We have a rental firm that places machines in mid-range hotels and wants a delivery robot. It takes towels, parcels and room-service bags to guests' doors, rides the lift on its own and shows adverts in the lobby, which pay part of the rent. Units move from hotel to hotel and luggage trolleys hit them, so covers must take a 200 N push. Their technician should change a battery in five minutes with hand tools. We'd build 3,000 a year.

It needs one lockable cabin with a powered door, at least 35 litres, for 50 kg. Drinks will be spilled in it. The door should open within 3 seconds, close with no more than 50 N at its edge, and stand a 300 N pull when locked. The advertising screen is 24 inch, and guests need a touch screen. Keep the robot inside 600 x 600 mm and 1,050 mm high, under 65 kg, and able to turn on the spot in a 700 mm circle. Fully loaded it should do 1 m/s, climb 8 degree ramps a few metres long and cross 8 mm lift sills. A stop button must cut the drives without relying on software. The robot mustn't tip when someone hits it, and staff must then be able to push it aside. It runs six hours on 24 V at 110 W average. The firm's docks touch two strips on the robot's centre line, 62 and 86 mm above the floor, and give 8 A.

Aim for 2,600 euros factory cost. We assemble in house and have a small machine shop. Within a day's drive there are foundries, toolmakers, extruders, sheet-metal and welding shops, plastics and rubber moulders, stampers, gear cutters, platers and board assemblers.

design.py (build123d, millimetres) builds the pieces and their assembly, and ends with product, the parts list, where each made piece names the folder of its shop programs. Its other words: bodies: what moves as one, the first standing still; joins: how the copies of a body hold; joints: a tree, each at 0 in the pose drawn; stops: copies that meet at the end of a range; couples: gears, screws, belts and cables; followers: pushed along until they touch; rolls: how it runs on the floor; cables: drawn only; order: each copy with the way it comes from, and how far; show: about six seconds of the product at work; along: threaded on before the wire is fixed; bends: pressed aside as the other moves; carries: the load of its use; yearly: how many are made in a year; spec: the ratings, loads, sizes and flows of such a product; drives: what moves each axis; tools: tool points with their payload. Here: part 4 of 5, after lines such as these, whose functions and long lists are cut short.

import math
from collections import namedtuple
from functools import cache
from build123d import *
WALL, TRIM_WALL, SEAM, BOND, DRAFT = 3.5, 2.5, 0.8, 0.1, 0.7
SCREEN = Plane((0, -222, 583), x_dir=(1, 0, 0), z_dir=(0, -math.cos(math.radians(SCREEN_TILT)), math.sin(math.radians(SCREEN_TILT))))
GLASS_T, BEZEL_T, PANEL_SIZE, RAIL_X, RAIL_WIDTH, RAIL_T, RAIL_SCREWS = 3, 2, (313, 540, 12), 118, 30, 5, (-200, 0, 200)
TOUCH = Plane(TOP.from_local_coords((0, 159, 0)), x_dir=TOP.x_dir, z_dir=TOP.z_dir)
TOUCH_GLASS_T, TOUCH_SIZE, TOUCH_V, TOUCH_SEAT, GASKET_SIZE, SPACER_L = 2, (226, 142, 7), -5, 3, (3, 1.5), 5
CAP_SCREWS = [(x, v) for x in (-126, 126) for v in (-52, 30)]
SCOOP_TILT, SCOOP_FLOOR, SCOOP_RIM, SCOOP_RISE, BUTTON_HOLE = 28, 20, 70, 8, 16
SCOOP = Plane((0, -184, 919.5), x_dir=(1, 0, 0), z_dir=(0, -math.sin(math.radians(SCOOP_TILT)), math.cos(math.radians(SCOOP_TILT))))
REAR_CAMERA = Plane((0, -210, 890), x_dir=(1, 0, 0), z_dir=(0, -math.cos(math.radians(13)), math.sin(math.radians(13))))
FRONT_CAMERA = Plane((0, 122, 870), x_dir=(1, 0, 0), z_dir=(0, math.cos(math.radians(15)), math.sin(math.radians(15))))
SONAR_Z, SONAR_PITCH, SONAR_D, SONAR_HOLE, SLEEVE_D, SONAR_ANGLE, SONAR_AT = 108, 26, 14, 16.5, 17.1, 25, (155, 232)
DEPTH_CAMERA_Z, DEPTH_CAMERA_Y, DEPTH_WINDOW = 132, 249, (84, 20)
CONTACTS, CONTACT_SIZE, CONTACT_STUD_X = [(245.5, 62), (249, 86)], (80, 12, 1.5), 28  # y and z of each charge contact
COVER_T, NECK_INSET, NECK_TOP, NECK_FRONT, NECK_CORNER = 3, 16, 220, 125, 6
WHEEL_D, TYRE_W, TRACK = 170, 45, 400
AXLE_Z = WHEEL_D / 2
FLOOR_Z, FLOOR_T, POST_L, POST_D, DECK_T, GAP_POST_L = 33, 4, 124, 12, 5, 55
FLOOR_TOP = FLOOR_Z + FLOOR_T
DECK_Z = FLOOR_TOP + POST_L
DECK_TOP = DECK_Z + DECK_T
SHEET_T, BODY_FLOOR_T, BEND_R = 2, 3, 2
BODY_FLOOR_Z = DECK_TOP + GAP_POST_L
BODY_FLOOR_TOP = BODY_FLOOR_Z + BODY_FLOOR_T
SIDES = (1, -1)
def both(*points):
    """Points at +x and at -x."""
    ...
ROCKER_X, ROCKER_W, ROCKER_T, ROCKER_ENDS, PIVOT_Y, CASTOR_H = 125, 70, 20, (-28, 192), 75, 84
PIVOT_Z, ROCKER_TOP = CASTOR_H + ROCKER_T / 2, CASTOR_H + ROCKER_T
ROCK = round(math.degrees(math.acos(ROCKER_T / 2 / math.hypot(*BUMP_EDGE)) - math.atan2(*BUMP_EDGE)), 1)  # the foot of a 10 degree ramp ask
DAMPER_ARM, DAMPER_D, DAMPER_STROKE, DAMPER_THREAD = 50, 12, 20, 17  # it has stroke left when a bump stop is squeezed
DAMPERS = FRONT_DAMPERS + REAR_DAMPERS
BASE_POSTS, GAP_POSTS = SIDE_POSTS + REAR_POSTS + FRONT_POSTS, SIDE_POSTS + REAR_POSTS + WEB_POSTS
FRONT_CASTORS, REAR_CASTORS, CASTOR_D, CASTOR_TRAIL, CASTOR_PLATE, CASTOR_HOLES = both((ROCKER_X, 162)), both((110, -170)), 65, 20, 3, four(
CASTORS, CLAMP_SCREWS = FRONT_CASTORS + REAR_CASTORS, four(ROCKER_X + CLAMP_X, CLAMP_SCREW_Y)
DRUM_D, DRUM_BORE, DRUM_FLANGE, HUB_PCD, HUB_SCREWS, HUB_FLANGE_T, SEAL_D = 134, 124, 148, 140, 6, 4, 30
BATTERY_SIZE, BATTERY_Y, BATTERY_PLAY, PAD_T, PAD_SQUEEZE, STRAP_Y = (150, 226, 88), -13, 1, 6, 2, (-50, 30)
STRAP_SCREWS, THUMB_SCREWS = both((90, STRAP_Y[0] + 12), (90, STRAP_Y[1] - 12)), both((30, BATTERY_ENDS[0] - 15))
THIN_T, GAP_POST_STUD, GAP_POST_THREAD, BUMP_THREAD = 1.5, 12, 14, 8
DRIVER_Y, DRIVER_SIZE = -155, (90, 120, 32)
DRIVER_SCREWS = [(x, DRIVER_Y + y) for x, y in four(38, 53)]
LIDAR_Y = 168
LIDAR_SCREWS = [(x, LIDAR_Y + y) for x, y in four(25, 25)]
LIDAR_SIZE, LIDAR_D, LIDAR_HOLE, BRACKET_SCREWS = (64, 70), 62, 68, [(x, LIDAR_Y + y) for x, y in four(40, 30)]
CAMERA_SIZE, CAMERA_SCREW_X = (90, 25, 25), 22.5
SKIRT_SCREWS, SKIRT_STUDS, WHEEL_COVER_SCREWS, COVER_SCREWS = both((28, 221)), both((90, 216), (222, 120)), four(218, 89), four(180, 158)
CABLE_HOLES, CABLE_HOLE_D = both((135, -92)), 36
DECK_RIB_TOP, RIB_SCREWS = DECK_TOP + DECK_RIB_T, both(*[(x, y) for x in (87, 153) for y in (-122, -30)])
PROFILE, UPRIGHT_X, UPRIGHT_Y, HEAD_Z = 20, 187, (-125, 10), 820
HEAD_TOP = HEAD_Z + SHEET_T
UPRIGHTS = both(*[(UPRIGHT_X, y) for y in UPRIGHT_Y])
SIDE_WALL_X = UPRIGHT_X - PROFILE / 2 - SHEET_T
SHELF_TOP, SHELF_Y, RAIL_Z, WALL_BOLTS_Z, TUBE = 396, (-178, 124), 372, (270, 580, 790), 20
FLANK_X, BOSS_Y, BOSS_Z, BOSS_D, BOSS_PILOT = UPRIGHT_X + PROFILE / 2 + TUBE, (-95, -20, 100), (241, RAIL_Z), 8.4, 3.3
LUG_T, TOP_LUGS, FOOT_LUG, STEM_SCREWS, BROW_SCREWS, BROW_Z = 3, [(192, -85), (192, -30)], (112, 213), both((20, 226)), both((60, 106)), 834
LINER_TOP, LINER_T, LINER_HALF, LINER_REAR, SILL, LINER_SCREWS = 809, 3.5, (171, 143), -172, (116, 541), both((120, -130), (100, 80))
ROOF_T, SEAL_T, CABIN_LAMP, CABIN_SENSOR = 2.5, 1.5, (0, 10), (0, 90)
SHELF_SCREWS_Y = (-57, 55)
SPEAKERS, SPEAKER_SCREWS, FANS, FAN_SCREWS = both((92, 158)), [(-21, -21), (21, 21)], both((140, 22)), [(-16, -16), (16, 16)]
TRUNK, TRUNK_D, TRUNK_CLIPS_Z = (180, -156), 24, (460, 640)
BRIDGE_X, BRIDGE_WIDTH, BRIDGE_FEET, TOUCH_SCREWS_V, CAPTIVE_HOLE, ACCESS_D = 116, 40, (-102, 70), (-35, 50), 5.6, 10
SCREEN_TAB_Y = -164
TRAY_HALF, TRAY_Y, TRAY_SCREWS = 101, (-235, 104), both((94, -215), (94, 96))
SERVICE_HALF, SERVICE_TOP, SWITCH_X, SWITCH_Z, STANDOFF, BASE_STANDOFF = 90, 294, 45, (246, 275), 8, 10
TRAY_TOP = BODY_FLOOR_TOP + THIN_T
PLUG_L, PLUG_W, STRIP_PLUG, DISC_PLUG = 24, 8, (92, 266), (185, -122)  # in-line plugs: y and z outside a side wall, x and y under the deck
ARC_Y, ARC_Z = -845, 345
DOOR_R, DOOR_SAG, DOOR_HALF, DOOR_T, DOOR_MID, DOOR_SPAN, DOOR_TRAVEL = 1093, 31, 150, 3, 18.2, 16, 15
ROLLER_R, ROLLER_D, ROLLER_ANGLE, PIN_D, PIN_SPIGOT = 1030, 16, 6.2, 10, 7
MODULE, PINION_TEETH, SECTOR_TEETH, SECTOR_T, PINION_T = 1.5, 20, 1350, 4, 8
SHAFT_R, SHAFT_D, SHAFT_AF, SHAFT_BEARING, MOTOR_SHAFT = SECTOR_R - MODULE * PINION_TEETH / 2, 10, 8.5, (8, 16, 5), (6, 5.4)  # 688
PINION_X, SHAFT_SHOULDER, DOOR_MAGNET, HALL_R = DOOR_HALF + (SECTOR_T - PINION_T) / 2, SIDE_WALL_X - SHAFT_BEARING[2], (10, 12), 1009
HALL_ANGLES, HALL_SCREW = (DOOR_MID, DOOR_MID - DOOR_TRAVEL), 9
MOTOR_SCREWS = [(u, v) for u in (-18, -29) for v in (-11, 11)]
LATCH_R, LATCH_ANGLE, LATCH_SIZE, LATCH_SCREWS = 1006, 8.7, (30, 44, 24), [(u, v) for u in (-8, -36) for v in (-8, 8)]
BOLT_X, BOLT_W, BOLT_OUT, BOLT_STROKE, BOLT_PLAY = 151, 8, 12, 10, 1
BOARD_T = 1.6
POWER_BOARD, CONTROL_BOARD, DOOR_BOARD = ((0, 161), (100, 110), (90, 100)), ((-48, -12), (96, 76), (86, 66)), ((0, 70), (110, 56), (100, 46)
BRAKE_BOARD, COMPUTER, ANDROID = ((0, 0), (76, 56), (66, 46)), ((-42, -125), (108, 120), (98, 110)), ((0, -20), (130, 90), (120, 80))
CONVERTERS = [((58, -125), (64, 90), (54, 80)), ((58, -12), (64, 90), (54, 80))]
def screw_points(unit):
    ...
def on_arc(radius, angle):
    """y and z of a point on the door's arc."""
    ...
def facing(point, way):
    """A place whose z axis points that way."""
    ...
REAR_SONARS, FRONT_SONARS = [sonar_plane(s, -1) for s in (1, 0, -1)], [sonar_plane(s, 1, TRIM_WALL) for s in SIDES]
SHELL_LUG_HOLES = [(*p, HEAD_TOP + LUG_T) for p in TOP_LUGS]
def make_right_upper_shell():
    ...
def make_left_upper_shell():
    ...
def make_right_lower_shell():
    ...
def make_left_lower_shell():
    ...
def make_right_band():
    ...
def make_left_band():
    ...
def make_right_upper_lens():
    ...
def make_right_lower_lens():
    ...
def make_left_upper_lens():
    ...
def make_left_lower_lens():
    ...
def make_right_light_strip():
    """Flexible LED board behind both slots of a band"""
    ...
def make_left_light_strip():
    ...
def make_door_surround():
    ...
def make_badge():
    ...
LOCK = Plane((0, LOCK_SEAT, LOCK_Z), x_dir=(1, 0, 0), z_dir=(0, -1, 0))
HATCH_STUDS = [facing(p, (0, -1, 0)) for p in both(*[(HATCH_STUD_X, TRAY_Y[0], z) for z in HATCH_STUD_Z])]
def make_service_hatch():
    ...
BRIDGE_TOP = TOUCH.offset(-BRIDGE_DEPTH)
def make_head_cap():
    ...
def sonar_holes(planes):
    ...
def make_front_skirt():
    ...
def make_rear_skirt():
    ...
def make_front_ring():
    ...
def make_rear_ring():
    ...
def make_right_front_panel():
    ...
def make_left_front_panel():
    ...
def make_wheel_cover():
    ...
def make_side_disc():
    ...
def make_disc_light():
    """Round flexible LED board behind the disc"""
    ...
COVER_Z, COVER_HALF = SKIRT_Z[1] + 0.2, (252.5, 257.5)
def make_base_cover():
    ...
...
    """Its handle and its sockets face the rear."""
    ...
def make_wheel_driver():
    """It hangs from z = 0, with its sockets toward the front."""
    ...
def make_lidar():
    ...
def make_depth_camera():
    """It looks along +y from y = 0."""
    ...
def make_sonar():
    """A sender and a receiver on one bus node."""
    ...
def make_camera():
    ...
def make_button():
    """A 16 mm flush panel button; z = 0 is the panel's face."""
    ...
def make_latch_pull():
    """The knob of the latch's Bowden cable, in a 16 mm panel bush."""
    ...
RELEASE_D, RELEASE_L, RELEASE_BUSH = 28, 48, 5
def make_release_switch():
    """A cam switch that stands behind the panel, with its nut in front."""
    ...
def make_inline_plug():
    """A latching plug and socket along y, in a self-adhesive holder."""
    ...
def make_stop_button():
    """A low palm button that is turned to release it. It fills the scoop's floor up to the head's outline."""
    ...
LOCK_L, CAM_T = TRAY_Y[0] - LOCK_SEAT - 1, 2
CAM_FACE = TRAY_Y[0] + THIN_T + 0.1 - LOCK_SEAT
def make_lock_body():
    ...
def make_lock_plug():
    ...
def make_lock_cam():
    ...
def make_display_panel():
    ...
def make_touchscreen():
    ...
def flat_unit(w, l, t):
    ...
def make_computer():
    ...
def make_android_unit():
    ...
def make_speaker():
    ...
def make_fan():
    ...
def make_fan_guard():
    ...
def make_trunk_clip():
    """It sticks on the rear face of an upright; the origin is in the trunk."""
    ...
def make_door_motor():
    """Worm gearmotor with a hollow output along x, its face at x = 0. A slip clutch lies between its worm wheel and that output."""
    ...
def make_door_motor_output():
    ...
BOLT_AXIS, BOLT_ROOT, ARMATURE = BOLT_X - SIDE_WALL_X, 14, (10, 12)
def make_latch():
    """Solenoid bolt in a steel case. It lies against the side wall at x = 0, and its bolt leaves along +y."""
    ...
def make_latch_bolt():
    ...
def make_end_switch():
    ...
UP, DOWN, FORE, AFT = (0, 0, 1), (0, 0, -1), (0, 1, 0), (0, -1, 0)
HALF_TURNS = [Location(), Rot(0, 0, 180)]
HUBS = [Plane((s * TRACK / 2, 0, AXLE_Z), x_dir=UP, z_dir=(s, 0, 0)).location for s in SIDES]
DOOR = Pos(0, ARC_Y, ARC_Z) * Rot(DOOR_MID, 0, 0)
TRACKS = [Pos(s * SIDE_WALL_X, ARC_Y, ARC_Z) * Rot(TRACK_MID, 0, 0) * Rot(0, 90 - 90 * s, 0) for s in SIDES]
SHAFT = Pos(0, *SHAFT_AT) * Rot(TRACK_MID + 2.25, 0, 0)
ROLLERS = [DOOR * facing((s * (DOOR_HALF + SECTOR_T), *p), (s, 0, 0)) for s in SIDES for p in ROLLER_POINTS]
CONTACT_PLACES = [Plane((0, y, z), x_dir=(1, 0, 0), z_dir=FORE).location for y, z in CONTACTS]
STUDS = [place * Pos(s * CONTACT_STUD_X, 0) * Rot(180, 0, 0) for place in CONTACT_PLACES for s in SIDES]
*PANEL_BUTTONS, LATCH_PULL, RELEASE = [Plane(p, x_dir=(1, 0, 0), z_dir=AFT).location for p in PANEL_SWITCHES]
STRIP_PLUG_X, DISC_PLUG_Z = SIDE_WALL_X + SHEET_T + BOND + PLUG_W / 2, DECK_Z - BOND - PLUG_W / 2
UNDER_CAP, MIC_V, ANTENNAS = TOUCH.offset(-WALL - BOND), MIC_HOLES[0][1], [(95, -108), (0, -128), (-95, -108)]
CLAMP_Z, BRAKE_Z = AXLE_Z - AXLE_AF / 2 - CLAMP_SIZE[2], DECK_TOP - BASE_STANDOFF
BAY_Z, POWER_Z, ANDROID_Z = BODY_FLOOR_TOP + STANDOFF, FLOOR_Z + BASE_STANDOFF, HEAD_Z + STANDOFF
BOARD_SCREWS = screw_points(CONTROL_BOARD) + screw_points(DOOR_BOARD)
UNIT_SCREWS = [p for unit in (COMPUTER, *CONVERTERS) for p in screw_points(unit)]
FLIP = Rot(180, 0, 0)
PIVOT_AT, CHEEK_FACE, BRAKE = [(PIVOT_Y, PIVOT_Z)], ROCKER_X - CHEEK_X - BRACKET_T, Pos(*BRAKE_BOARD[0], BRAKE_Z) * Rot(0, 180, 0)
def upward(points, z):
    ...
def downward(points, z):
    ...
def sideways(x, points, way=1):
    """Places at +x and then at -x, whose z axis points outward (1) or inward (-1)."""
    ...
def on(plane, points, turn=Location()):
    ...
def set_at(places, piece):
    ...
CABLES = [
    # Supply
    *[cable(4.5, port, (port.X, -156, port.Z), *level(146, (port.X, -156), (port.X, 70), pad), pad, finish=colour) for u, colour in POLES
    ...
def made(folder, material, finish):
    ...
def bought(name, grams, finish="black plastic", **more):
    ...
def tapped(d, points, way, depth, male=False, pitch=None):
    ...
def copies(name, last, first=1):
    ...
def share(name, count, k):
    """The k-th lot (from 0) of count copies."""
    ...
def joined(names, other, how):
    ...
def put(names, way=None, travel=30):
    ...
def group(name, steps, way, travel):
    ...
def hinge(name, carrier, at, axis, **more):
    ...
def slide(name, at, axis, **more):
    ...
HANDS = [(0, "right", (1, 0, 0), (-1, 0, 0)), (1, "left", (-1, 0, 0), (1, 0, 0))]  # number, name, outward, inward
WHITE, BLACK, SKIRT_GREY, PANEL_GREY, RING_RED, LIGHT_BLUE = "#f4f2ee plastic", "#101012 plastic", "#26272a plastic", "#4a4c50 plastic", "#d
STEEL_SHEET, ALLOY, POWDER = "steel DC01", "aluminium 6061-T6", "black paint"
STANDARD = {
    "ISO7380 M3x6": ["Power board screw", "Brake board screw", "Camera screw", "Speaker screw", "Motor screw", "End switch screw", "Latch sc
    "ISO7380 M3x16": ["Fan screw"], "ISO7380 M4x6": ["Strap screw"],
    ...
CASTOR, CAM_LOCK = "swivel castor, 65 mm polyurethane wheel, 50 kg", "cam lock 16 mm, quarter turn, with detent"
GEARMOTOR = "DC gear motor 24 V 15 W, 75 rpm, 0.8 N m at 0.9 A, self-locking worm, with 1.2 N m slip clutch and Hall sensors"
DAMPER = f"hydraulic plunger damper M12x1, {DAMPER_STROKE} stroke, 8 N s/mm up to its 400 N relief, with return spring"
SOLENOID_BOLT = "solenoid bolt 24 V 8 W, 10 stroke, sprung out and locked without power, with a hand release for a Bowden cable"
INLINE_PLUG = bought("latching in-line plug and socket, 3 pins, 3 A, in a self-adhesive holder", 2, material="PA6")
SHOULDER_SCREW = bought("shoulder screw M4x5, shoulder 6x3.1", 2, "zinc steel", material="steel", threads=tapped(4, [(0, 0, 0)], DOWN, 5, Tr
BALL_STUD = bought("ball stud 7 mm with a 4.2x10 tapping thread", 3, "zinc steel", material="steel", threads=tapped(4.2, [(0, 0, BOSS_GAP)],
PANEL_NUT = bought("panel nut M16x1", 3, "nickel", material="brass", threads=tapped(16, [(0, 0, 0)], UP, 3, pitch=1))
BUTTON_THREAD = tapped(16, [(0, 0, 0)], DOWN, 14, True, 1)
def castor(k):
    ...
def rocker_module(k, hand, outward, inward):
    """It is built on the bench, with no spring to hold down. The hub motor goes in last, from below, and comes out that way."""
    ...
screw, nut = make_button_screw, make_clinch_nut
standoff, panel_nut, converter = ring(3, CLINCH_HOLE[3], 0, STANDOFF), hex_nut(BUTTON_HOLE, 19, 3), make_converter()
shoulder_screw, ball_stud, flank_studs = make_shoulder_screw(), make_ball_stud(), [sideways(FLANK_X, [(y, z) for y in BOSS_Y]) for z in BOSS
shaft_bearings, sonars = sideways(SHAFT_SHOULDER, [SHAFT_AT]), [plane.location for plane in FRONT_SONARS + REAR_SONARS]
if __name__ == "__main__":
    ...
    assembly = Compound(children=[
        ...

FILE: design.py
        *set_at([hub * place for hub in HUBS for place in downward(HUB_POINTS, HUB_FACE - HUB_FLANGE_T)], screw(4, 10)),  # Hub screw
        # Castors
        *set_at(upward(REAR_CASTORS, CASTOR_H), make_castor_pedestal()),  # Castor pedestal
        *set_at(upward(around(REAR_CASTORS, CASTOR_HOLES), DECK_RIB_TOP), screw(5, 20)),  # Pedestal screw
        *set_at(upward(CASTORS, 0), make_castor_plate()),  # Castor plate
        *set_at(upward(CASTORS, 0), make_castor_fork()),  # Castor fork
        *set_at(upward(around(CASTORS, [(0, -CASTOR_TRAIL)]), CASTOR_D / 2), make_castor_wheel()),  # Castor wheel
        *set_at(downward(around(CASTORS, CASTOR_HOLES), CASTOR_H - CASTOR_PLATE), screw(5, 16)),  # Castor screw
        # Supply and sensors in the base
        Pos(0, BATTERY_Y, FLOOR_TOP) * make_battery(),  # Battery-1
        Location() * make_battery_stop(),  # Battery stop-1
        *set_at(upward(THUMB_SCREWS, FLOOR_TOP + SHEET_T), make_thumb_screw()),  # Thumb screw
        Pos(0, sum(STRAP_Y) / 2, STRAP_Z) * flat_unit(50, 60, PAD_T),  # Battery pad-1
        Location() * make_battery_strap(),  # Battery strap-1
        *set_at(upward(STRAP_SCREWS, FLOOR_TOP + SHEET_T), screw(4, 6)),  # Strap screw
        Pos(0, DRIVER_Y, DECK_Z) * make_wheel_driver(),  # Wheel driver-1
        *set_at(downward(DRIVER_SCREWS, DECK_Z - 3), screw(4, 8)),  # Driver screw
        *set_at(downward(screw_points(BRAKE_BOARD), DECK_TOP), ring(3, CLINCH_HOLE[3], 0, BASE_STANDOFF)),  # Deck standoff
        BRAKE * make_brake_board(),  # Brake board-1
        *set_at(downward(screw_points(BRAKE_BOARD), BRAKE_Z - BOARD_T), screw(3, 6)),  # Brake board screw
        *set_at(upward(screw_points(POWER_BOARD), FLOOR_Z), ring(3, CLINCH_HOLE[3], 0, BASE_STANDOFF)),  # Base standoff
        Location() * make_splash_tray(),  # Splash tray-1
        Pos(*POWER_BOARD[0], POWER_Z) * make_power_board(),  # Power board-1
        *set_at(upward(screw_points(POWER_BOARD), POWER_Z + BOARD_T), screw(3, 6)),  # Power board screw
        Location() * make_sensor_bracket(),  # Sensor bracket-1
        *set_at(downward(BRACKET_SCREWS, DECK_Z - SHEET_T), screw(4, 8)),  # Bracket screw
        Pos(0, LIDAR_Y, DECK_Z) * make_lidar(),  # Lidar-1
        *set_at(downward(LIDAR_SCREWS, DECK_Z - SHEET_T), screw(4, 8)),  # Lidar screw
        Pos(0, DEPTH_CAMERA_Y, DEPTH_CAMERA_Z) * make_depth_camera(),  # Depth camera-1
        *set_at([facing(p, AFT) for p in CAMERA_SCREWS], screw(3, 6)),  # Camera screw
        # Covers of the base
        *set_at(HALF_TURNS, make_wheel_cover()),  # Wheel cover
        *set_at(HALF_TURNS, make_side_disc()),  # Side disc
        *set_at(HALF_TURNS, make_disc_light()),  # Disc light
        *set_at([Pos(*p, DISC_PLUG_Z) * Rot(0, 0, 90) for p in both(DISC_PLUG)], make_inline_plug()),  # Disc plug
        *set_at(downward(WHEEL_COVER_SCREWS, FLOOR_Z - LUG_T), screw(4, 8)),  # Wheel cover screw
        Location() * make_front_skirt(),  # Front skirt-1
        Location() * make_rear_skirt(),  # Rear skirt-1
        Location() * make_front_ring(),  # Front ring-1
        Location() * make_rear_ring(),  # Rear ring-1
        Location() * make_right_front_panel(),  # Right front panel-1
        Location() * make_left_front_panel(),  # Left front panel-1
        *set_at(sonars, make_sonar()),  # Sonar
        *set_at(sonar_holes(FRONT_SONARS + REAR_SONARS), ring(SONAR_D - 0.2, SLEEVE_D, -10, 0)),  # Sonar sleeve
        *set_at(CONTACT_PLACES, make_charge_contact()),  # Charge contact
        *set_at([stud * Pos(0, 0, -CONTACT_SIZE[2]) for stud in STUDS], revolved([(0, 0), (1.5, 0), (1.5, 11.64), (1.15, 12), (0, 12)])),  # Contact stud
        *set_at([stud * Pos(0, 0, WALL) for stud in STUDS] + [stud * Pos(0, 0, WALL + 3.2) for stud in STUDS[::2]], hex_nut(3, 5.5, 2.4)),  # Contact nut
        *set_at([stud * Pos(0, 0, WALL + 2.4) for stud in STUDS[::2]], ring(3.2, 6, 0, 0.8)),  # Ring terminal
        *set_at(downward(both_ends(SKIRT_SCREWS), FLOOR_Z - LUG_T), screw(4, 8)),  # Skirt screw
        *set_at(downward(both_ends(SKIRT_STUDS), DECK_Z), shoulder_screw),  # Skirt stud
        Location() * make_base_cover(),  # Base cover-1
        Pos(0, LIDAR_Y, COVER_Z) * make_lidar_collar(),  # Lidar collar-1
        *set_at(upward(COVER_SCREWS, DECK_TOP + COVER_T), screw(4, 8)),  # Cover screw
        # Upper frame
        Location() * make_body_floor(),  # Body floor-1
        *set_at(downward(STEM_SCREWS, BODY_FLOOR_Z), nut(4)),  # Floor nut
        *set_at(upward(GAP_POSTS, BODY_FLOOR_TOP), screw(6, 12)),  # Floor screw
        *set_at(upward(CABLE_HOLES, BODY_FLOOR_Z), make_grommet(CABLE_HOLE_D, BODY_FLOOR_T)),  # Floor grommet
        *set_at(upward(UPRIGHTS, BODY_FLOOR_TOP), make_upright()),  # Upright
        *set_at(downward(UPRIGHTS, BODY_FLOOR_Z) + upward(UPRIGHTS, HEAD_TOP), screw(5, 16)),  # Upright screw
        *set_at(upward(SPEAKERS, BODY_FLOOR_TOP), make_speaker()),  # Speaker
        *set_at(upward(around(SPEAKERS, SPEAKER_SCREWS), BODY_FLOOR_TOP + 3), screw(3, 6)),  # Speaker screw
        *set_at(upward(FANS, BODY_FLOOR_TOP), make_fan()),  # Fan
        *set_at(upward(FANS, BODY_FLOOR_TOP + 10), make_fan_guard()),  # Fan guard
        *set_at(upward(around(FANS, FAN_SCREWS), BODY_FLOOR_TOP + 13), screw(3, 16)),  # Fan screw
        *set_at([Pos(*TRUNK, z) for z in TRUNK_CLIPS_Z], make_trunk_clip()),  # Trunk clip
        Location() * make_shelf(),  # Shelf-1
        *set_at(sideways(SIDE_WALL_X - SHEET_T, [(y, RAIL_Z) for y in UPRIGHT_Y + SHELF_SCREWS_Y], -1), nut(5)),  # Shelf nut
        *set_at(downward(LINER_SCREWS, SHELF_TOP - SHEET_T), nut(4)),  # Liner nut
        *set_at([Pos(SIDE_WALL_X, 0, 0), Pos(-SIDE_WALL_X - SHEET_T, 0, 0)], make_side_wall()),  # Side wall
        *set_at(sideways(SIDE_WALL_X, [(y, z) for y in UPRIGHT_Y for z in WALL_BOLTS_Z], -1), nut(5)),  # Wall nut
        *set_at(sideways(SIDE_WALL_X + SHEET_T, EAR_POINTS), nut(4)),  # Track nut
        *set_at(sideways(SIDE_WALL_X + SHEET_T, [(y, RAIL_Z) for y in SHELF_SCREWS_Y]), screw(5, 8)),  # Shelf screw
        *set_at(sideways(UPRIGHT_X + PROFILE / 2, [(y, z) for y in UPRIGHT_Y for z in WALL_BOLTS_Z]), screw(5, 25)),  # Wall screw
        *set_at([Pos(s * (FLANK_X - TUBE / 2), 0, RAIL_Z) * Rot(0, 90 - 90 * s, 0) for s in SIDES], make_side_rail()),  # Side rail
        *set_at(sideways(FLANK_X - TUBE + TUBE_WALL, [(y, RAIL_Z) for y in UPRIGHT_Y]), screw(5, 30)),  # Rail screw
        Location() * make_cabin_liner(),  # Cabin liner-1
        *set_at(upward(LINER_SCREWS, SHELF_TOP + LINER_T), ring(4.2, 12, 0, SEAL_T)),  # Liner washer
        *set_at(upward(LINER_SCREWS, SHELF_TOP + LINER_T + SEAL_T), screw(4, 12)),  # Liner screw
        Location() * make_cabin_roof(),  # Cabin roof-1
        Pos(*CABIN_LAMP, ROOF_Z - BOND) * flat_unit(120, 12, 4),  # Cabin lamp-1
        Pos(*CABIN_SENSOR, ROOF_Z - BOND) * flat_unit(22, 16, 5),  # Cabin sensor-1
        Location() * make_head_plate(),  # Head plate-1
        *set_at(downward(HEAD_NUTS, HEAD_Z), nut(4)),  # Head nut
        *set_at(upward(BROW_SCREWS, HEAD_Z), ring(4, 7.1, 0, BROW_Z - HEAD_Z)),  # Brow standoff
        Pos(*TRUNK, HEAD_Z) * make_grommet(TRUNK_D, SHEET_T),  # Head grommet-1
        # Door and its drive
        DOOR * make_door(),  # Door-1
        DOOR * make_door_lip(),  # Door lip-1
        *set_at([DOOR * Pos(s * (DOOR_HALF + SECTOR_T / 2), 0, 0) for s in SIDES], make_sector()),  # Sector
        *set_at(ROLLERS, make_roller_pin()),  # Roller pin
        *set_at([place * Pos(0, 0, 0.15) for place in ROLLERS], make_roller()),  # Roller
        *set_at([place * Pos(0, 0, -SECTOR_T - DOOR_T - 0.13) * FLIP for place in ROLLERS], screw(4, 12)),  # Roller screw
        DOOR * facing((-DOOR_HALF, ROLLER_R, 0), (-1, 0, 0)) * ring(0, DOOR_MAGNET[0], 0, DOOR_MAGNET[1]),  # Door magnet-1
        *set_at(TRACKS, make_track()),  # Track
        *set_at(sideways(SIDE_WALL_X - TRACK_T, EAR_POINTS, -1), screw(4, 8)),  # Track screw
        *set_at([track * facing((-TRACK_T, *p), (-1, 0, 0)) for track in TRACKS for p in BUFFER_POINTS], make_buffer()),  # Buffer
        SHAFT * make_door_shaft(),  # Door shaft-1
        *set_at([SHAFT * Pos(s * (PINION_X + PINION_T / 2), 0, 0) * Rot(0, 0, 90 + 90 * s) for s in SIDES], make_pinion()),  # Pinion
        *set_at(shaft_bearings, ring(SHAFT_BEARING[0], 10.6, 0, SHAFT_BEARING[2])),  # Shaft bearing inner ring
        *set_at(shaft_bearings, make_outer_ring(SHAFT_BEARING, 11)),  # Shaft bearing outer ring
        Pos(SIDE_WALL_X + SHEET_T, *SHAFT_AT) * make_door_motor(),  # Door motor-1
        SHAFT * Pos(SIDE_WALL_X + SHEET_T, 0, 0) * make_door_motor_output(),  # Door motor output-1
        *set_at(sideways(SIDE_WALL_X, MOTOR_POINTS, -1)[:4], screw(3, 6)),  # Motor screw
        *set_at([Pos(-SIDE_WALL_X, *on_arc(HALL_R, a)) * Rot(a, 0, 0) for a in HALL_ANGLES], make_end_switch()),  # End switch
        *set_at(sideways(SIDE_WALL_X + SHEET_T, HALL_POINTS)[4:], screw(3, 6)),  # End switch screw
        LATCH * make_latch(),  # Latch-1
        LATCH * make_latch_bolt(),  # Latch bolt-1
        *set_at(sideways(SIDE_WALL_X + SHEET_T, LATCH_POINTS)[:4], screw(3, 6)),  # Latch screw
        # Covers of the body
        Location() * make_door_surround(),  # Door surround-1
        Location() * make_badge(),  # Badge-1
        *set_at(upward(STEM_SCREWS, BODY_FLOOR_TOP + LUG_T) + upward(BROW_SCREWS, BROW_Z + LUG_T), screw(4, 8)),  # Surround screw
        Location() * make_right_upper_shell(),  # Right upper shell-1
        Location() * make_left_upper_shell(),  # Left upper shell-1
        Location() * make_right_lower_shell(),  # Right lower shell-1
        Location() * make_left_lower_shell(),  # Left lower shell-1
        Location() * make_right_band(),  # Right band-1
        Location() * make_left_band(),  # Left band-1
        Location() * make_right_upper_lens(),  # Right upper lens-1
        Location() * make_left_upper_lens(),  # Left upper lens-1
        Location() * make_right_lower_lens(),  # Right lower lens-1
        Location() * make_left_lower_lens(),  # Left lower lens-1
        Location() * make_right_light_strip(),  # Right light strip-1
        Location() * make_left_light_strip(),  # Left light strip-1
        *set_at([Pos(*p) for p in both((STRIP_PLUG_X, *STRIP_PLUG))], make_inline_plug()),  # Strip plug
        *set_at(flank_studs[0] + flank_studs[1], ball_stud),  # Flank stud
        *set_at(flank_studs[0], make_stud_grommet(BODY_FLOOR_T)),  # Flange grommet
        *set_at(flank_studs[1], make_stud_grommet(TUBE_WALL)),  # Rail grommet
        *set_at(upward(both(FOOT_LUG), BODY_FLOOR_TOP), shoulder_screw),  # Foot stud
        *set_at([Pos(*p) for p in both(*SHELL_LUG_HOLES)], screw(4, 8)),  # Lug screw
        # Electronics bay and its hatch
        Location() * make_electronics_tray(),  # Electronics tray-1
        *set_at(upward(TRAY_SCREWS, TRAY_TOP), screw(3, 6)),  # Tray screw
        *set_at(upward(TRAY_STANDOFFS, BODY_FLOOR_TOP), standoff),  # Tray standoff
        Pos(*COMPUTER[0], BAY_Z) * make_computer(),  # Computer-1
        Pos(*CONVERTERS[0][0], BAY_Z) * converter,  # 12 V converter-1
        Pos(*CONVERTERS[1][0], BAY_Z) * converter,  # 5 V converter-1
        *set_at(upward(UNIT_SCREWS, BAY_Z + 2), screw(3, 6)),  # Unit screw
        Pos(*CONTROL_BOARD[0], BAY_Z) * make_control_board(),  # Control board-1
        Pos(*DOOR_BOARD[0], BAY_Z) * make_door_board(),  # Door board-1
        *set_at(upward(BOARD_SCREWS, BAY_Z + BOARD_T), screw(3, 6)),  # Board screw
        PANEL_BUTTONS[0] * make_button(),  # Start button-1
        PANEL_BUTTONS[1] * make_button(),  # Service switch-1
        *set_at([place * Pos(0, 0, -THIN_T) * FLIP for place in PANEL_BUTTONS] + on(SCOOP.offset(-WALL), [(0, 0)], FLIP), panel_nut),  # Button nut
        LATCH_PULL * make_latch_pull(),  # Latch pull-1
        RELEASE * make_release_switch(),  # Release switch-1
        *set_at([LATCH_PULL * Pos(0, 0, -THIN_T) * FLIP, RELEASE], panel_nut),  # Panel nut
        Location() * make_service_hatch(),  # Service hatch-1
        *set_at(HATCH_STUDS, ball_stud),  # Hatch stud
        *set_at(HATCH_STUDS, make_stud_grommet(THIN_T)),  # Hatch grommet
        LOCK.location * make_lock_body(),  # Lock body-1
        LOCK.location * make_lock_plug(),  # Lock plug-1
        LOCK.offset(-WALL - 0.5).location * FLIP * panel_nut,  # Lock nut-1
        LOCK.location * make_lock_cam(),  # Lock cam-1
        LOCK.offset(-CAM_FACE - CAM_T).location * FLIP * ring(4.3, 9, 0, 0.8),  # Cam washer-1
        LOCK.offset(-CAM_FACE - CAM_T - 0.8).location * FLIP * screw(4, 8),  # Cam screw-1
        # Rear display
        Location() * make_display_frame(),  # Display frame-1
        SCREEN.location * make_display_glass(),  # Display glass-1
        SCREEN.offset(-GLASS_T).location * make_display_bezel(),  # Display bezel-1
        SCREEN.offset(-GLASS_T - BEZEL_T).location * make_display_panel(),  # Display panel-1
        *set_at(upward(both((RAIL_X, 0)), 0), make_display_rail()),  # Display rail
        *set_at(on(SCREEN.offset(-PANEL_BACK - RAIL_T), both(*[(RAIL_X, v) for v in RAIL_SCREWS]), FLIP), screw(4, 10)),  # Panel screw
        *set_at(upward(both((RAIL_X, SCREEN_TAB_Y)), HEAD_TOP + RAIL_T), screw(4, 10)),  # Tab screw
        # Head
        *set_at(upward(screw_points(ANDROID), HEAD_Z), standoff),  # Head standoff
        Pos(*ANDROID[0], ANDROID_Z) * make_android_unit(),  # Android unit-1
        *set_at(upward(screw_points(ANDROID), ANDROID_Z + 2), screw(3, 6)),  # Android screw
        *set_at(upward(both((BRIDGE_X, 0)), 0), make_head_bridge()),  # Head bridge
        *set_at(on(BRIDGE_TOP.offset(-SHEET_T), CAP_SCREWS, FLIP), nut(4)),  # Bridge nut
        *set_at(upward(BRIDGE_SCREWS, HEAD_TOP + SHEET_T), screw(4, 8)),  # Bridge screw
        TOUCHSCREEN.location * make_touchscreen(),  # Touchscreen-1
        *set_at(on(TOUCHSCREEN, TOUCH_SCREWS), make_touchscreen_spacer()),  # Touchscreen spacer
        *set_at(on(TOUCHSCREEN.offset(-SPACER_L - SHEET_T), TOUCH_SCREWS, FLIP), make_touchscreen_screw()),  # Touchscreen screw
        *set_at(upward(ROOF_PLUGS, ROOF_Z), make_roof_plug()),  # Roof plug
        TOUCH.offset(-TOUCH_SEAT).location * make_touch_gasket(),  # Touch gasket-1
        Location() * make_head_cap(),  # Head cap-1
        *set_at(on(TOUCH.offset(-TOUCH_SEAT), CAP_SCREWS), make_cap_screw()),  # Cap screw
        TOUCH.offset(-TOUCH_GLASS_T).location * make_touch_glass(),  # Touch glass-1
        SCOOP.location * make_stop_button(),  # Stop button-1
        *set_at([REAR_CAMERA.location, FRONT_CAMERA.location], make_camera()),  # Camera
        UNDER_CAP.location * Pos(0, MIC_V) * flat_unit(120, 12, 3),  # Microphone bar-1
        *set_at(on(UNDER_CAP, ANTENNAS), flat_unit(40, 10, 1)),  # Antenna
    ])

product = {
    "name": "Hotel delivery robot",
    "yearly": 3000,

    "pieces": {
        **{name: made(name.lower().replace(" ", "_"), material, finish) for names, material, finish in [
            (["Head cap", "Right upper shell", "Left upper shell", "Right lower shell", "Left lower shell", "Service hatch"], "ABS", WHITE),
            (["Right band", "Left band", "Door surround", "Base cover", "Wheel cover"], "ABS", BLACK),
            (["Front skirt", "Rear skirt"], "ABS", SKIRT_GREY),
            (["Right front panel", "Left front panel", "Badge"], "ABS", PANEL_GREY),
            (["Front ring", "Rear ring"], "ABS", RING_RED),
            (["Door", "Cabin liner", "Cabin roof"], "ABS", "#dfe3e6 plastic"),
            (["Splash tray"], "ABS V0", BLACK),
            (["Display frame"], "rubber", "black rubber"),
            (["Right upper lens", "Left upper lens", "Right lower lens", "Left lower lens", "Side disc"], "PC", LIGHT_BLUE),
            (["Track", "Pinion", "Roller"], "acetal (POM)", "white plastic"),
            (["Floor plate", "Body floor", "Rocker bracket", "Sector"], "mild steel S235", "zinc steel"),
            (["Battery stop", "Battery strap", "Sensor bracket", "Shelf", "Head plate", "Head bridge", "Electronics tray"], STEEL_SHEET, "zinc steel"),
            (["Deck", "Right deck rib", "Left deck rib", "Side wall", "Display rail"], "aluminium 5052-H32", "aluminium"),
            (["Display bezel"], "aluminium 5052-H32", POWDER),
            (["Charge contact"], "brass C260", "nickel"),
            (["Upright", "Castor pedestal", "Side rail"], "aluminium 6063-T6", "aluminium"),
            (["Rocker", "Axle clamp"], ALLOY, "aluminium"),
            (["Hub drum", "Hub cover"], "aluminium A380", "aluminium"),
            (["Base post", "Roller pin", "Door shaft"], "free-cutting steel 11SMnPb30", "blackened steel"),
            (["Axle"], "steel C45", "blackened steel"),
            (["Pivot pin"], "stainless steel 304", "steel"),
            (["Power board", "Brake board", "Control board", "Door board"], "FR4", "green plastic")] for name in names},
        **{name: {"bought": size} for size, names in STANDARD.items() for name in names},
        "Gap post": bought("hexagon spacer M6x55, male and female", 33, "zinc steel", material="steel",
                           threads=tapped(6, [(0, 0, 0)], DOWN, GAP_POST_STUD, True) + tapped(6, [(0, 0, GAP_POST_L)], DOWN, GAP_POST_THREAD)),
        "Bush": bought("flanged polymer plain bearing 12x14x15", 1, "#d9c98a plastic", material="acetal (POM)"),
        "Web pin": bought("slotted spring pin ISO 8752 5x10", 1, "blackened steel", material="spring steel"),
        "Pivot washer": bought("large washer ISO 7093 M6", 3, "zinc steel", material="steel"),
        "Thumb screw": bought("knurled thumb screw DIN 464 M4x6", 8, "zinc steel", material="steel", threads=tapped(4, [(0, 0, 0)], DOWN, 6, True)),
        "Skirt stud": SHOULDER_SCREW, "Foot stud": SHOULDER_SCREW, "Flank stud": BALL_STUD, "Hatch stud": BALL_STUD,
        **{name + " grommet": bought(f"rubber grommet for a 7 mm ball stud, 10 hole, {t} panel", 0.5, "black rubber", material="rubber")
           for name, t in (("Flange", BODY_FLOOR_T), ("Rail", TUBE_WALL), ("Hatch", THIN_T))},
        "Liner washer": bought("stainless sealing washer 4.2x12 with bonded EPDM", 1, "steel", material="stainless steel 304"),
        "Door lip": bought("soft EPDM edge trim for a 3 mm panel, 280 long", 12, "black rubber", material="rubber"),
        "Touch gasket": bought("self-adhesive closed-cell EPDM foam tape 3x1.5, soft, 35 kPa at a third squeezed", 1, "black rubber", material="foam"),
        "Touchscreen spacer": bought("hexagon spacer M3x5, male and female", 1, "nickel", material="brass",
                                     threads=tapped(3, [(0, 0, 0)], UP, SPACER_STUD, True) + tapped(3, [(0, 0, -SPACER_L)], UP, SPACER_THREAD)),
        "Touchscreen screw": bought("self-clinching captive panel screw M3, spring-loaded", 3, "nickel", material="steel", threads=tapped(3, [(0, 0, -SHEET_T)], DOWN, CAPTIVE_THREAD, True)),
        "Roof plug": bought("rubber blanking plug, 10 hole, 2.5 panel", 0.5, "grey rubber", material="rubber"),
        "Lidar collar": bought("EPDM sealing grommet, 68 hole, 3 panel, 61 bore", 5, "black rubber", material="rubber"),
        "Damper": bought(DAMPER, 38, "blackened steel", threads=tapped(DAMPER_D, [(0, 0, 0)], UP, DAMPER_THREAD, True, 1)), "Damper plunger": bought(DAMPER, 6, "steel"),
        "Latch": bought(SOLENOID_BOLT, 120, "zinc steel", threads=tapped(3, [(0, *p) for p in LATCH_SCREWS], (-1, 0, 0), 6)), "Latch bolt": bought(SOLENOID_BOLT, 20, "steel"),
        "Latch pull": bought("pull knob in a 16 mm panel bush, with a 4 mm Bowden cable", 30, "steel", threads=BUTTON_THREAD),
        "Release switch": bought("rotary cam switch for a 16 mm hole, on and off, 7 poles, 24 V 10 A", 60, threads=tapped(BUTTON_HOLE, [(0, 0, 0)], UP, RELEASE_BUSH, True, 1)),
        "Strip plug": INLINE_PLUG, "Disc plug": INLINE_PLUG,
        "Cabin lamp": bought("self-adhesive sealed LED bar 5 V 1 W, white", 8, "white plastic"),
        "Cabin sensor": bought("self-adhesive sealed time-of-flight sensor, 8 x 8 zones, 5 V 0.3 W, I2C", 3),
        "Bump stop": bought("polyurethane buffer 20x45, 95 Shore A, with M6 insert", 20, "black rubber", material="rubber", threads=tapped(6, [(0, 0, 0)], DOWN, BUMP_THREAD)),
        "Buffer": bought("rubber buffer ring 3.5x15.6x10", 2, "black rubber", material="rubber"),
        "Deck grommet": bought("rubber grommet, 36 hole, 5 panel", 3, "black rubber", material="rubber"),
        "Floor grommet": bought("rubber grommet, 36 hole, 3 panel", 3, "black rubber", material="rubber"),
        "Head grommet": bought("rubber grommet, 24 hole, 2 panel", 2, "black rubber", material="rubber"),
        "Lead seal": bought("rubber cable bush 6x9x10", 1, "black rubber", material="rubber"),
        "Sonar sleeve": bought("rubber sleeve for a 14 mm transducer", 1, "black rubber", material="rubber"),
        "Battery pad": bought("self-adhesive EPDM foam pad 50x60x6", 3, "black rubber", material="foam"),
        "Ring terminal": bought("crimp ring terminal M3, 2.5 mm2", 0.15, "nickel", material="copper"),
        "Trunk clip": bought("self-adhesive cable clip 18 mm", 3, material="PA6"), "Fan guard": bought("finger guard for a 40 mm fan", 3, material="PA6"),
        "Stator": bought("frameless outer-rotor motor 24 V 200 W, 5 N m, 13 N m peak at 10 A, with Hall sensors", 1300, "copper"),
        "Magnet ring": bought("frameless outer-rotor motor 24 V 200 W, 5 N m, 13 N m peak at 10 A, with Hall sensors", 420, "steel"),
        "Encoder board": bought("magnetic ring encoder 5 V, 1024 lines", 6, "green plastic"),
        "Encoder ring": bought("magnetic ring encoder 5 V, 1024 lines", 12, "dark grey plastic"),
        "Shaft seal": bought("lip seal 17x30x5 NBR", 5, "black rubber", material="rubber NBR"),
        "Tyre": bought("solid rubber tyre 170x45", 410, "black rubber", material="rubber"),
        "Castor plate": bought(CASTOR, 170, "zinc steel"), "Castor fork": bought(CASTOR, 110, "zinc steel"), "Castor wheel": bought(CASTOR, 95, "grey plastic"),
        "Battery": bought("lithium battery pack 24 V 40 Ah with protection board, thermistor, wake and enable inputs and RS485 gauge", 8000, "blue plastic"),
        "Wheel driver": bought("dual brushless servo driver 24 V, 2 x 15 A, CAN, with a separate logic supply, and 1 s of short-circuit braking when its motor supply drops", 380, "black paint"),
        "Lidar": bought("2D lidar 5 V 2 W, 25 m", 190, threads=tapped(4, [(x, y - LIDAR_Y, 0) for x, y in LIDAR_SCREWS], UP, 8)),
        "Depth camera": bought("depth camera, USB 5 V 2 W", 75, threads=tapped(3, both((CAMERA_SCREW_X, -CAMERA_SIZE[1], 0)), FORE, 6)),
        "Sonar": bought("ultrasonic sensor set 5 V 0.1 W, RS485", 22, "#55575b plastic"),
        "Disc light": bought("flexible RGB LED disc 5 V 2 W", 14, "white plastic", flexible=True),
        "Right light strip": bought("flexible RGB LED strip 5 V 4 W, right", 14, "white plastic", flexible=True),
        "Left light strip": bought("flexible RGB LED strip 5 V 4 W, left", 14, "white plastic", flexible=True),
        "Speaker": bought("speaker 52 mm, 4 ohm 5 W", 75), "Fan": bought("fan 40x40x10, 5 V 1 W", 16),
        "Door motor": bought(GEARMOTOR, 170, "steel", threads=tapped(3, [(0, *p) for p in MOTOR_SCREWS], (1, 0, 0), 6)),
        "Door motor output": bought(GEARMOTOR, 25, "brass"),
        "End switch": bought("Hall proximity switch 5 V, 2 mT, omnipolar, open collector", 6, threads=tapped(3, [(0, 0, s * HALL_SCREW) for s in SIDES], (1, 0, 0), 7)),
        "Computer": bought("navigation computer 12 V 25 W, finned case, with audio amplifier", 620, "black paint"),
        "12 V converter": bought("DC converter 24 V to 12 V, 120 W", 230, "aluminium"), "5 V converter": bought("DC converter 24 V to 5 V, 25 W, short-circuit proof", 200, "aluminium"),
        "Android unit": bought("Android display computer 12 V 10 W, 4G and Wi-Fi", 190, "black paint"),
        "Start button": bought("16 mm push button 24 V 1 A", 14, "steel", threads=BUTTON_THREAD),
        "Service switch": bought("16 mm latching switch 24 V 1 A", 14, "steel", threads=BUTTON_THREAD),
        "Stop button": bought("16 mm latching stop button with a low 30 mm palm head, turn to release, two break contacts, 24 V 3 A", 18, WHITE, threads=BUTTON_THREAD),
        "Button nut": PANEL_NUT, "Panel nut": PANEL_NUT, "Lock nut": PANEL_NUT,
        "Lock body": bought(CAM_LOCK, 18, "#2a2a2c paint", threads=tapped(16, [(0, 0, 0)], DOWN, LOCK_L, True, 1)),
        "Lock plug": bought(CAM_LOCK, 14, "chrome", threads=tapped(4, [(0, 0, -CAM_FACE - CAM_T + 0.2)], UP, 10.8)),
        "Lock cam": bought("lock cam 30 mm, 7 mm square", 5, "zinc steel", material="steel"),
        "Display glass": bought("toughened cover glass 3 mm", 1260, "#b9d6ea plastic", material="glass"),
        "Display panel": bought("24 inch LCD panel 12 V 20 W", 2700, "steel", threads=tapped(4, both(*[(RAIL_X, v, -PANEL_SIZE[2]) for v in RAIL_SCREWS]), UP, 7)),
        "Touchscreen": bought("10.1 inch touchscreen 5 V 3 W", 330, threads=tapped(3, [(*p, 0) for p in TOUCH_SCREWS], UP, 5.5)),
        "Touch glass": bought("toughened cover glass 2 mm", 220, "#0b0c0e plastic", material="glass"),
        "Camera": bought("camera module, USB 5 V 1 W", 6), "Microphone bar": bought("four-microphone array, USB 5 V 0.5 W", 9, "green plastic"),
        "Antenna": bought("self-adhesive antenna, 4G and Wi-Fi", 1)},
    "bodies": {
        "frame": ["Floor plate-1"],
        **{hand + " rocker": [f"{name}-{k + 1}" for name in ("Rocker", "Bush", "Axle clamp", "Axle", "Lead seal", "Stator", "Encoder board", "Castor plate")] + [f"Bush-{k + 3}"]
           + share("Clamp screw", 2, k) + share("Castor screw", 4, k) + share("Hub bearing inner ring", 2, k) for k, hand, _, _ in HANDS},
        **{hand + " wheel": [f"{name}-{k + 1}" for name in ("Hub drum", "Hub cover", "Magnet ring", "Tyre", "Encoder ring", "Shaft seal")]
           + share("Hub screw", HUB_SCREWS, k) + share("Hub bearing outer ring", 2, k) for k, hand, _, _ in HANDS},
        **{f"castor {part} {k}": [f"Castor {part}-{k}"] for part in ("fork", "wheel") for k in range(1, 5)},
        "door": ["Door-1", "Door lip-1", "Door magnet-1"] + copies("Sector", 2) + copies("Roller pin", 4) + copies("Roller screw", 4),
        **{f"roller {k}": [f"Roller-{k}"] for k in range(1, 5)},
        **{f"damper {k}": [f"Damper plunger-{k}"] for k in range(1, 5)},
        "latch": ["Latch bolt-1"],
        "door shaft": ["Door shaft-1", "Door motor output-1"] + copies("Pinion", 2) + copies("Shaft bearing inner ring", 2),
        "hatch": ["Service hatch-1", "Lock body-1", "Lock nut-1"] + copies("Hatch stud", 4),
        "lock": ["Lock plug-1", "Lock cam-1", "Cam washer-1", "Cam screw-1"]},
    "joins": [
        *[join for k, hand, _, _ in HANDS for n in [k + 1] for side in [hand.capitalize()] for join in [
            *joined([f"Bush-{n}", f"Bush-{n + 2}"], f"Rocker-{n}", "press"), *joined(share("Web pin", 2, k), f"Rocker bracket-{n}", "press"),
            *joined([f"Stator-{n}", f"Lead seal-{n}"] + share("Hub bearing inner ring", 2, k), f"Axle-{n}", "press"),
            *joined([f"Hub bearing outer ring-{2 * n - 1}", f"Shaft seal-{n}"], f"Hub cover-{n}", "press"),
            [f"Hub bearing outer ring-{2 * n}", f"Hub drum-{n}", "press"],
            *joined([f"Magnet ring-{n}", f"Tyre-{n}"], f"Hub drum-{n}", "glue"),
            [f"Encoder board-{n}", f"Stator-{n}", "glue"], [f"Encoder ring-{n}", f"Hub cover-{n}", "glue"],
            *joined([f"Side disc-{n}", f"Disc light-{n}"], f"Wheel cover-{n}", "glue"),
            [f"Disc plug-{n}", "Deck-1", "glue"], [f"Strip plug-{n}", f"Side wall-{n}", "glue"],
            *joined(share("Wall nut", 6, k) + share("Track nut", 4, k), f"Side wall-{n}", "press"),
            *joined([f"Shaft bearing outer ring-{n}"] + share("Buffer", 2, k), f"Track-{n}", "press"),
            *joined([f"Shaft bearing inner ring-{n}", f"Pinion-{n}"], "Door shaft-1", "press"),
            *joined(share("Contact stud", 2, k), f"Charge contact-{n}", "press"),
            *joined(share("Bridge nut", 2, 1 - k) + share("Touchscreen screw", 2, k), f"Head bridge-{n}", "press"),
            *joined([f"{side} {name}-1" for name in ("upper shell", "lower shell", "upper lens", "lower lens", "light strip")], f"{side} band-1", "glue")]],
        *joined(copies("Base standoff", 4), "Floor plate-1", "press"), *joined(copies("Deck standoff", 4) + copies("Web pin", 4) + copies("Rib nut", len(RIB_SCREWS)), "Deck-1", "press"),
        *joined(copies("Floor nut", 2), "Body floor-1", "press"), ["Battery pad-1", "Battery strap-1", "glue"],
        *joined(copies("Trunk clip", 2), "Upright-1", "glue"), *joined(["Cabin liner-1", "Cabin lamp-1", "Cabin sensor-1"], "Cabin roof-1", "glue"),
        *[[f"Flank stud-{n}", grommet, "snap"] for n, grommet in enumerate(copies("Flange grommet", 6) + copies("Rail grommet", 6), 1)],
        *joined(copies("Shelf nut", 8) + copies("Liner nut", 4), "Shelf-1", "press"),
        *joined(copies("Head nut", len(HEAD_NUTS)) + copies("Brow standoff", 2) + copies("Head standoff", 4), "Head plate-1", "press"),
        *joined(copies("Tray standoff", len(TRAY_STANDOFFS)), "Electronics tray-1", "press"),
        *joined(["Front ring-1", "Right front panel-1", "Left front panel-1"], "Front skirt-1", "glue"), ["Rear ring-1", "Rear skirt-1", "glue"],
        *joined(copies("Sonar sleeve", 4), "Front skirt-1", "press"), *joined(copies("Sonar sleeve", 10, 5), "Rear skirt-1", "press"),
        *[join for k in range(5) for join in joined(share("Sonar sleeve", 2, k), f"Sonar-{k + 1}", "press")],
        ["Door magnet-1", "Sector-2", "glue"], ["Door lip-1", "Door-1", "glue"], ["Display frame-1", "Display glass-1", "glue"], ["Badge-1", "Door surround-1", "glue"],
        *joined(["Display glass-1", "Display panel-1"], "Display bezel-1", "glue"), ["Touch glass-1", "Touchscreen-1", "glue"],
        *joined(["Touch gasket-1", "Microphone bar-1"] + copies("Camera", 2) + copies("Antenna", 3), "Head cap-1", "glue")],
    "joints": [
        *[hinge(hand + " rocker", "frame", (s * ROCKER_X, PIVOT_Y, PIVOT_Z), (1, 0, 0), range=[-ROCK, ROCK], holds_by="load") for _, hand, (s, _, _), _ in HANDS],  # the floor sets each one
        *[slide(f"damper {k}", (*p, ROCKER_TOP), UP, range=[-DAMPER_STROKE / 2, DAMPER_STROKE / 2]) for k, p in enumerate(DAMPERS, 1)],
        *[hinge(hand + " wheel", hand + " rocker", (s * TRACK / 2, 0, AXLE_Z), (-1, 0, 0)) for _, hand, (s, _, _), _ in HANDS],
        *[hinge(f"castor fork {k}", body, (x, y, RACE_Z), UP) for k, ((x, y), body) in enumerate(zip(CASTORS, ("right rocker", "left rocker", "frame", "frame")), 1)],
        *[hinge(f"castor wheel {k}", f"castor fork {k}", (x, y - CASTOR_TRAIL, CASTOR_D / 2), (-1, 0, 0)) for k, (x, y) in enumerate(CASTORS, 1)],
        hinge("door", "frame", (0, ARC_Y, ARC_Z), (-1, 0, 0), range=[0, DOOR_TRAVEL], after={"latch": BOLT_STROKE}, holds_by=["Door motor-1", "Door motor output-1"]),
        slide("latch", (LATCH * Pos(BOLT_AXIS, 0, 0)).position, -Plane(LATCH).y_dir, range=[0, BOLT_STROKE]),
        *[hinge(f"roller {k}", "door", place.position, (1, 0, 0)) for k, place in enumerate(ROLLERS, 1)],
        hinge("door shaft", "frame", (0, *SHAFT_AT), (-1, 0, 0)),
        slide("hatch", LOCK.origin, AFT, range=[0, 60], comes_out=True, after={"lock": 90}, holds_by=["Hatch stud-1", "Hatch grommet-1"]),
        hinge("lock", "hatch", LOCK.origin, FORE, range=[0, 90], holds_by=["Lock plug-1", "Lock body-1"])],
    "stops": [{"joint": hand + " rocker", "at": at, "between": [f"Rocker-{k + 1}", stop]} for k, hand, _, _ in HANDS for at, stop in zip((ROCK, -ROCK), share("Bump stop", 2, k))],
    "followers": [{"joint": f"damper {k}", "between": [f"Damper plunger-{k}", f"Rocker-{2 - k % 2}"], "toward": -1} for k in range(1, 5)],
    "bends": [[f"Hatch grommet-{n}", f"Hatch stud-{n}"] for n in range(1, 5)],
    "couples": [{"follows": "door shaft", "drive": "door", "ratio": SECTOR_TEETH / PINION_TEETH, "between": ["Pinion-1", "Sector-1"]}],
    "rolls": {"along": FORE, "wheels": [[hand + " wheel", f"Tyre-{k + 1}"] for k, hand, _, _ in HANDS] + [[f"castor wheel {k}", f"Castor wheel-{k}"] for k in range(1, 5)]},
    "drives": [
        *[{"joint": hand + " wheel", "by": [f"Stator-{k + 1}", f"Magnet ring-{k + 1}"], "rated": 5, "peak": 13, "speed": 810, "brake": False} for k, hand, _, _ in HANDS],
        # 0.8 N m and 75 rpm at the shaft, through 67.5 to 1 at 85%. The driver's 1.1 A limit gives 1 N m: 42 N at the closing edge.
        # With or without power, 80 N slips the clutch, so a hand frees itself. Once shut, the door stands on the latch's bolt.
        {"joint": "door", "by": ["Door motor-1", "Door motor output-1"], "rated": 46, "peak": 57, "speed": 6.6, "brake": False},
        {"joint": "latch", "by": ["Latch-1", "Latch bolt-1"], "rated": 4, "peak": 6, "speed": 100, "brake": False}],
    "tools": [{"on": "Cabin liner-1", "at": [0, -20, SHELF_TOP + LINER_T], "payload_kg": 50}],
    "carries": [{"on": ["Cabin liner-1"], "newtons": 490}],
    # Rails:
    #   24 V, 30 A fuse, from the battery (960 Wh; charged at 8 A from the two contacts through a 15 A fuse and diodes that keep them dead), to the power board.
    #     Its minus is tied to the chassis at one screw of that board.
    #   24 V drive, 22 A peak, behind the power board's two relays in series: the wheel driver's bridges (2 x 10 A peak) and, by a 3 A fuse, the door board's
    #     DRV8871 for the door motor and its switch for the latch (0.33 A).
    #   24 V standing, 10 A fuse: both converters and, by a 1 A fuse, the logic of the wheel driver (with the encoders) and of the door board (with the end switches).
    #     So wheel speed, lights and door are read and shown through a stop.
    #   12 V, 10 A: computer (lidar, depth camera and speakers on its ports), Android unit (display, touchscreen, cameras, microphones, antennas).
    #   5 V, 5 A: control board (sonar chain, fans, brake board), and through the door board the light strips, disc lights, cabin lamp and cabin sensor.
    # The start button and the service switch reach the battery's wake and enable inputs through the control board, and work with all rails dead.
    # Each wheel's lead carries three phases, its Hall sensors and its encoder from the wheel driver; two more take the phases through the release switch to the brake board.
    # Stop: each break contact of the button feeds one relay's coil from the live side, through a 0.2 A fuse, so a fault to the chassis stops the robot too.
    #   A coil's minus is on only while the controller pulses it. The controller reads both contacts and the drive rail, closes the first relay alone to
    #   charge the driver through a resistor and to test both for welding, and after a stop waits for a touch on the screen. The stop cuts all drives.
    # Brake: no axis has a friction brake yet; those to come must open with the relays, since staff push the robot with the stop pressed. The brake board's relays short both motors 0.45 s after the
    #   controller's pulses end, or at once without supply: 109 kg then creeps at 0.16 m/s on 10 degrees. They open for pushing only at rest on a level floor.
    #   A dead robot rolls freely once the release switch behind the hatch is off. Its seventh pole lies in series with the service switch, so it can't start that way.
    # The end switches close about 20 mm before each end; the door creeps on to its buffers by the motor's Hall count. The cabin sensor holds it open for a hand.
    # The latch is drawn back only while the door moves. The knob behind the hatch draws it without power.
    # Each wired cover has a coiled lead of 300 mm or more. With the cover set down beside the robot, the sonars unplug at their own sockets, the charge lead at
    #   the power board's front edge, the strips and discs at their in-line plugs. The head's leads are plugged through the touchscreen's opening.
    # Sockets of different use differ in family or in their number of pins. Leads are drawn without their plugs
    "cables": CABLES,
    "order": [
        put("Floor plate-1"), put(copies("Base standoff", 4), DOWN, 15),
        put(copies("Base post", len(BASE_POSTS)), UP), put(copies("Post screw", len(BASE_POSTS)), DOWN), put("Splash tray-1", UP, 150),
        *group("strap", [put("Battery strap-1"), put("Battery pad-1", DOWN, 120)], UP, 150), put(copies("Strap screw", 4), UP),
        put("Power board-1", UP, 150), put(copies("Power board screw", 4), UP),
        *group("deck", [
            put("Deck-1"), put(copies("Deck grommet", 2) + copies("Deck standoff", 4), UP), put(copies("Skirt stud", 8) + copies("Rib nut", len(RIB_SCREWS)) + copies("Disc plug", 2), DOWN),
            put(["Right deck rib-1", "Left deck rib-1"], UP), put(copies("Rib screw", len(RIB_SCREWS)), UP, 50),
            *[put([f"Damper-{k}", f"Damper plunger-{k}"], DOWN) for k in range(1, 5)], put(copies("Damper nut", 4), UP, 40),
            *group("sensors", [
                put("Sensor bracket-1"), put("Lidar-1", UP), put(copies("Lidar screw", 4), DOWN), put("Depth camera-1", FORE), put(copies("Camera screw", 2), AFT)], DOWN, 60),
            put(["Wheel driver-1", "Brake board-1"] + copies("Bump stop", 4) + copies("Castor pedestal", 2), DOWN),
            put(copies("Bracket screw", 4) + copies("Driver screw", 4) + copies("Brake board screw", 4), DOWN), put(copies("Bump stop screw", 4) + copies("Pedestal screw", 8), UP),
            *castor(2), *castor(3), *[step for side in HANDS for step in group(side[1] + " rocker module", rocker_module(*side), DOWN, 80)],
            put(copies("Web pin", 4) + copies("Web screw", 2) + copies("Rib front screw", 4), UP)], UP, 200),
        put(copies("Deck screw", 2) + copies("Gap post", len(GAP_POSTS)), UP),
        *group("base cover", [put("Base cover-1"), put("Lidar collar-1", UP)], UP, 80), put(copies("Cover screw", 4), UP, 70),
        *group("upper frame", [
            put("Body floor-1"), put(copies("Floor nut", 2), DOWN, 10), put(copies("Floor grommet", 2) + copies("Foot stud", 2), UP),
            *[put(share("Flange grommet", 3, k), outward, 10) for k, _, outward, _ in HANDS], put(copies("Upright", 4), UP), put(copies("Upright screw", 4), DOWN),
            put(copies("Speaker", 2) + copies("Fan", 2), UP), put(copies("Fan guard", 2), UP), put(copies("Speaker screw", 4) + copies("Fan screw", 4), UP)], UP, 40),
        put(copies("Floor screw", len(GAP_POSTS)), UP),
        *group("bay", [
            put("Electronics tray-1"), put(copies("Tray standoff", len(TRAY_STANDOFFS)), DOWN, 15), put(["Start button-1", "Service switch-1", "Latch pull-1"] + copies("Hatch grommet", 4), AFT, 40),
            put(copies("Button nut", 2) + ["Panel nut-1", "Release switch-1"], FORE), put("Panel nut-2", AFT),
            *group("hatch", [put("Service hatch-1"), put(copies("Hatch stud", 4), FORE), put(["Lock body-1", "Lock plug-1"], AFT, 40), put("Lock nut-1", FORE)], AFT, 40),
            put("Lock cam-1", FORE), put("Cam washer-1", FORE), put("Cam screw-1", FORE),
            put(["Computer-1", "12 V converter-1", "5 V converter-1", "Control board-1", "Door board-1"], UP),
            put(copies("Unit screw", len(UNIT_SCREWS)) + copies("Board screw", len(BOARD_SCREWS)), UP)], AFT, 380),
        put(copies("Tray screw", 4), UP),
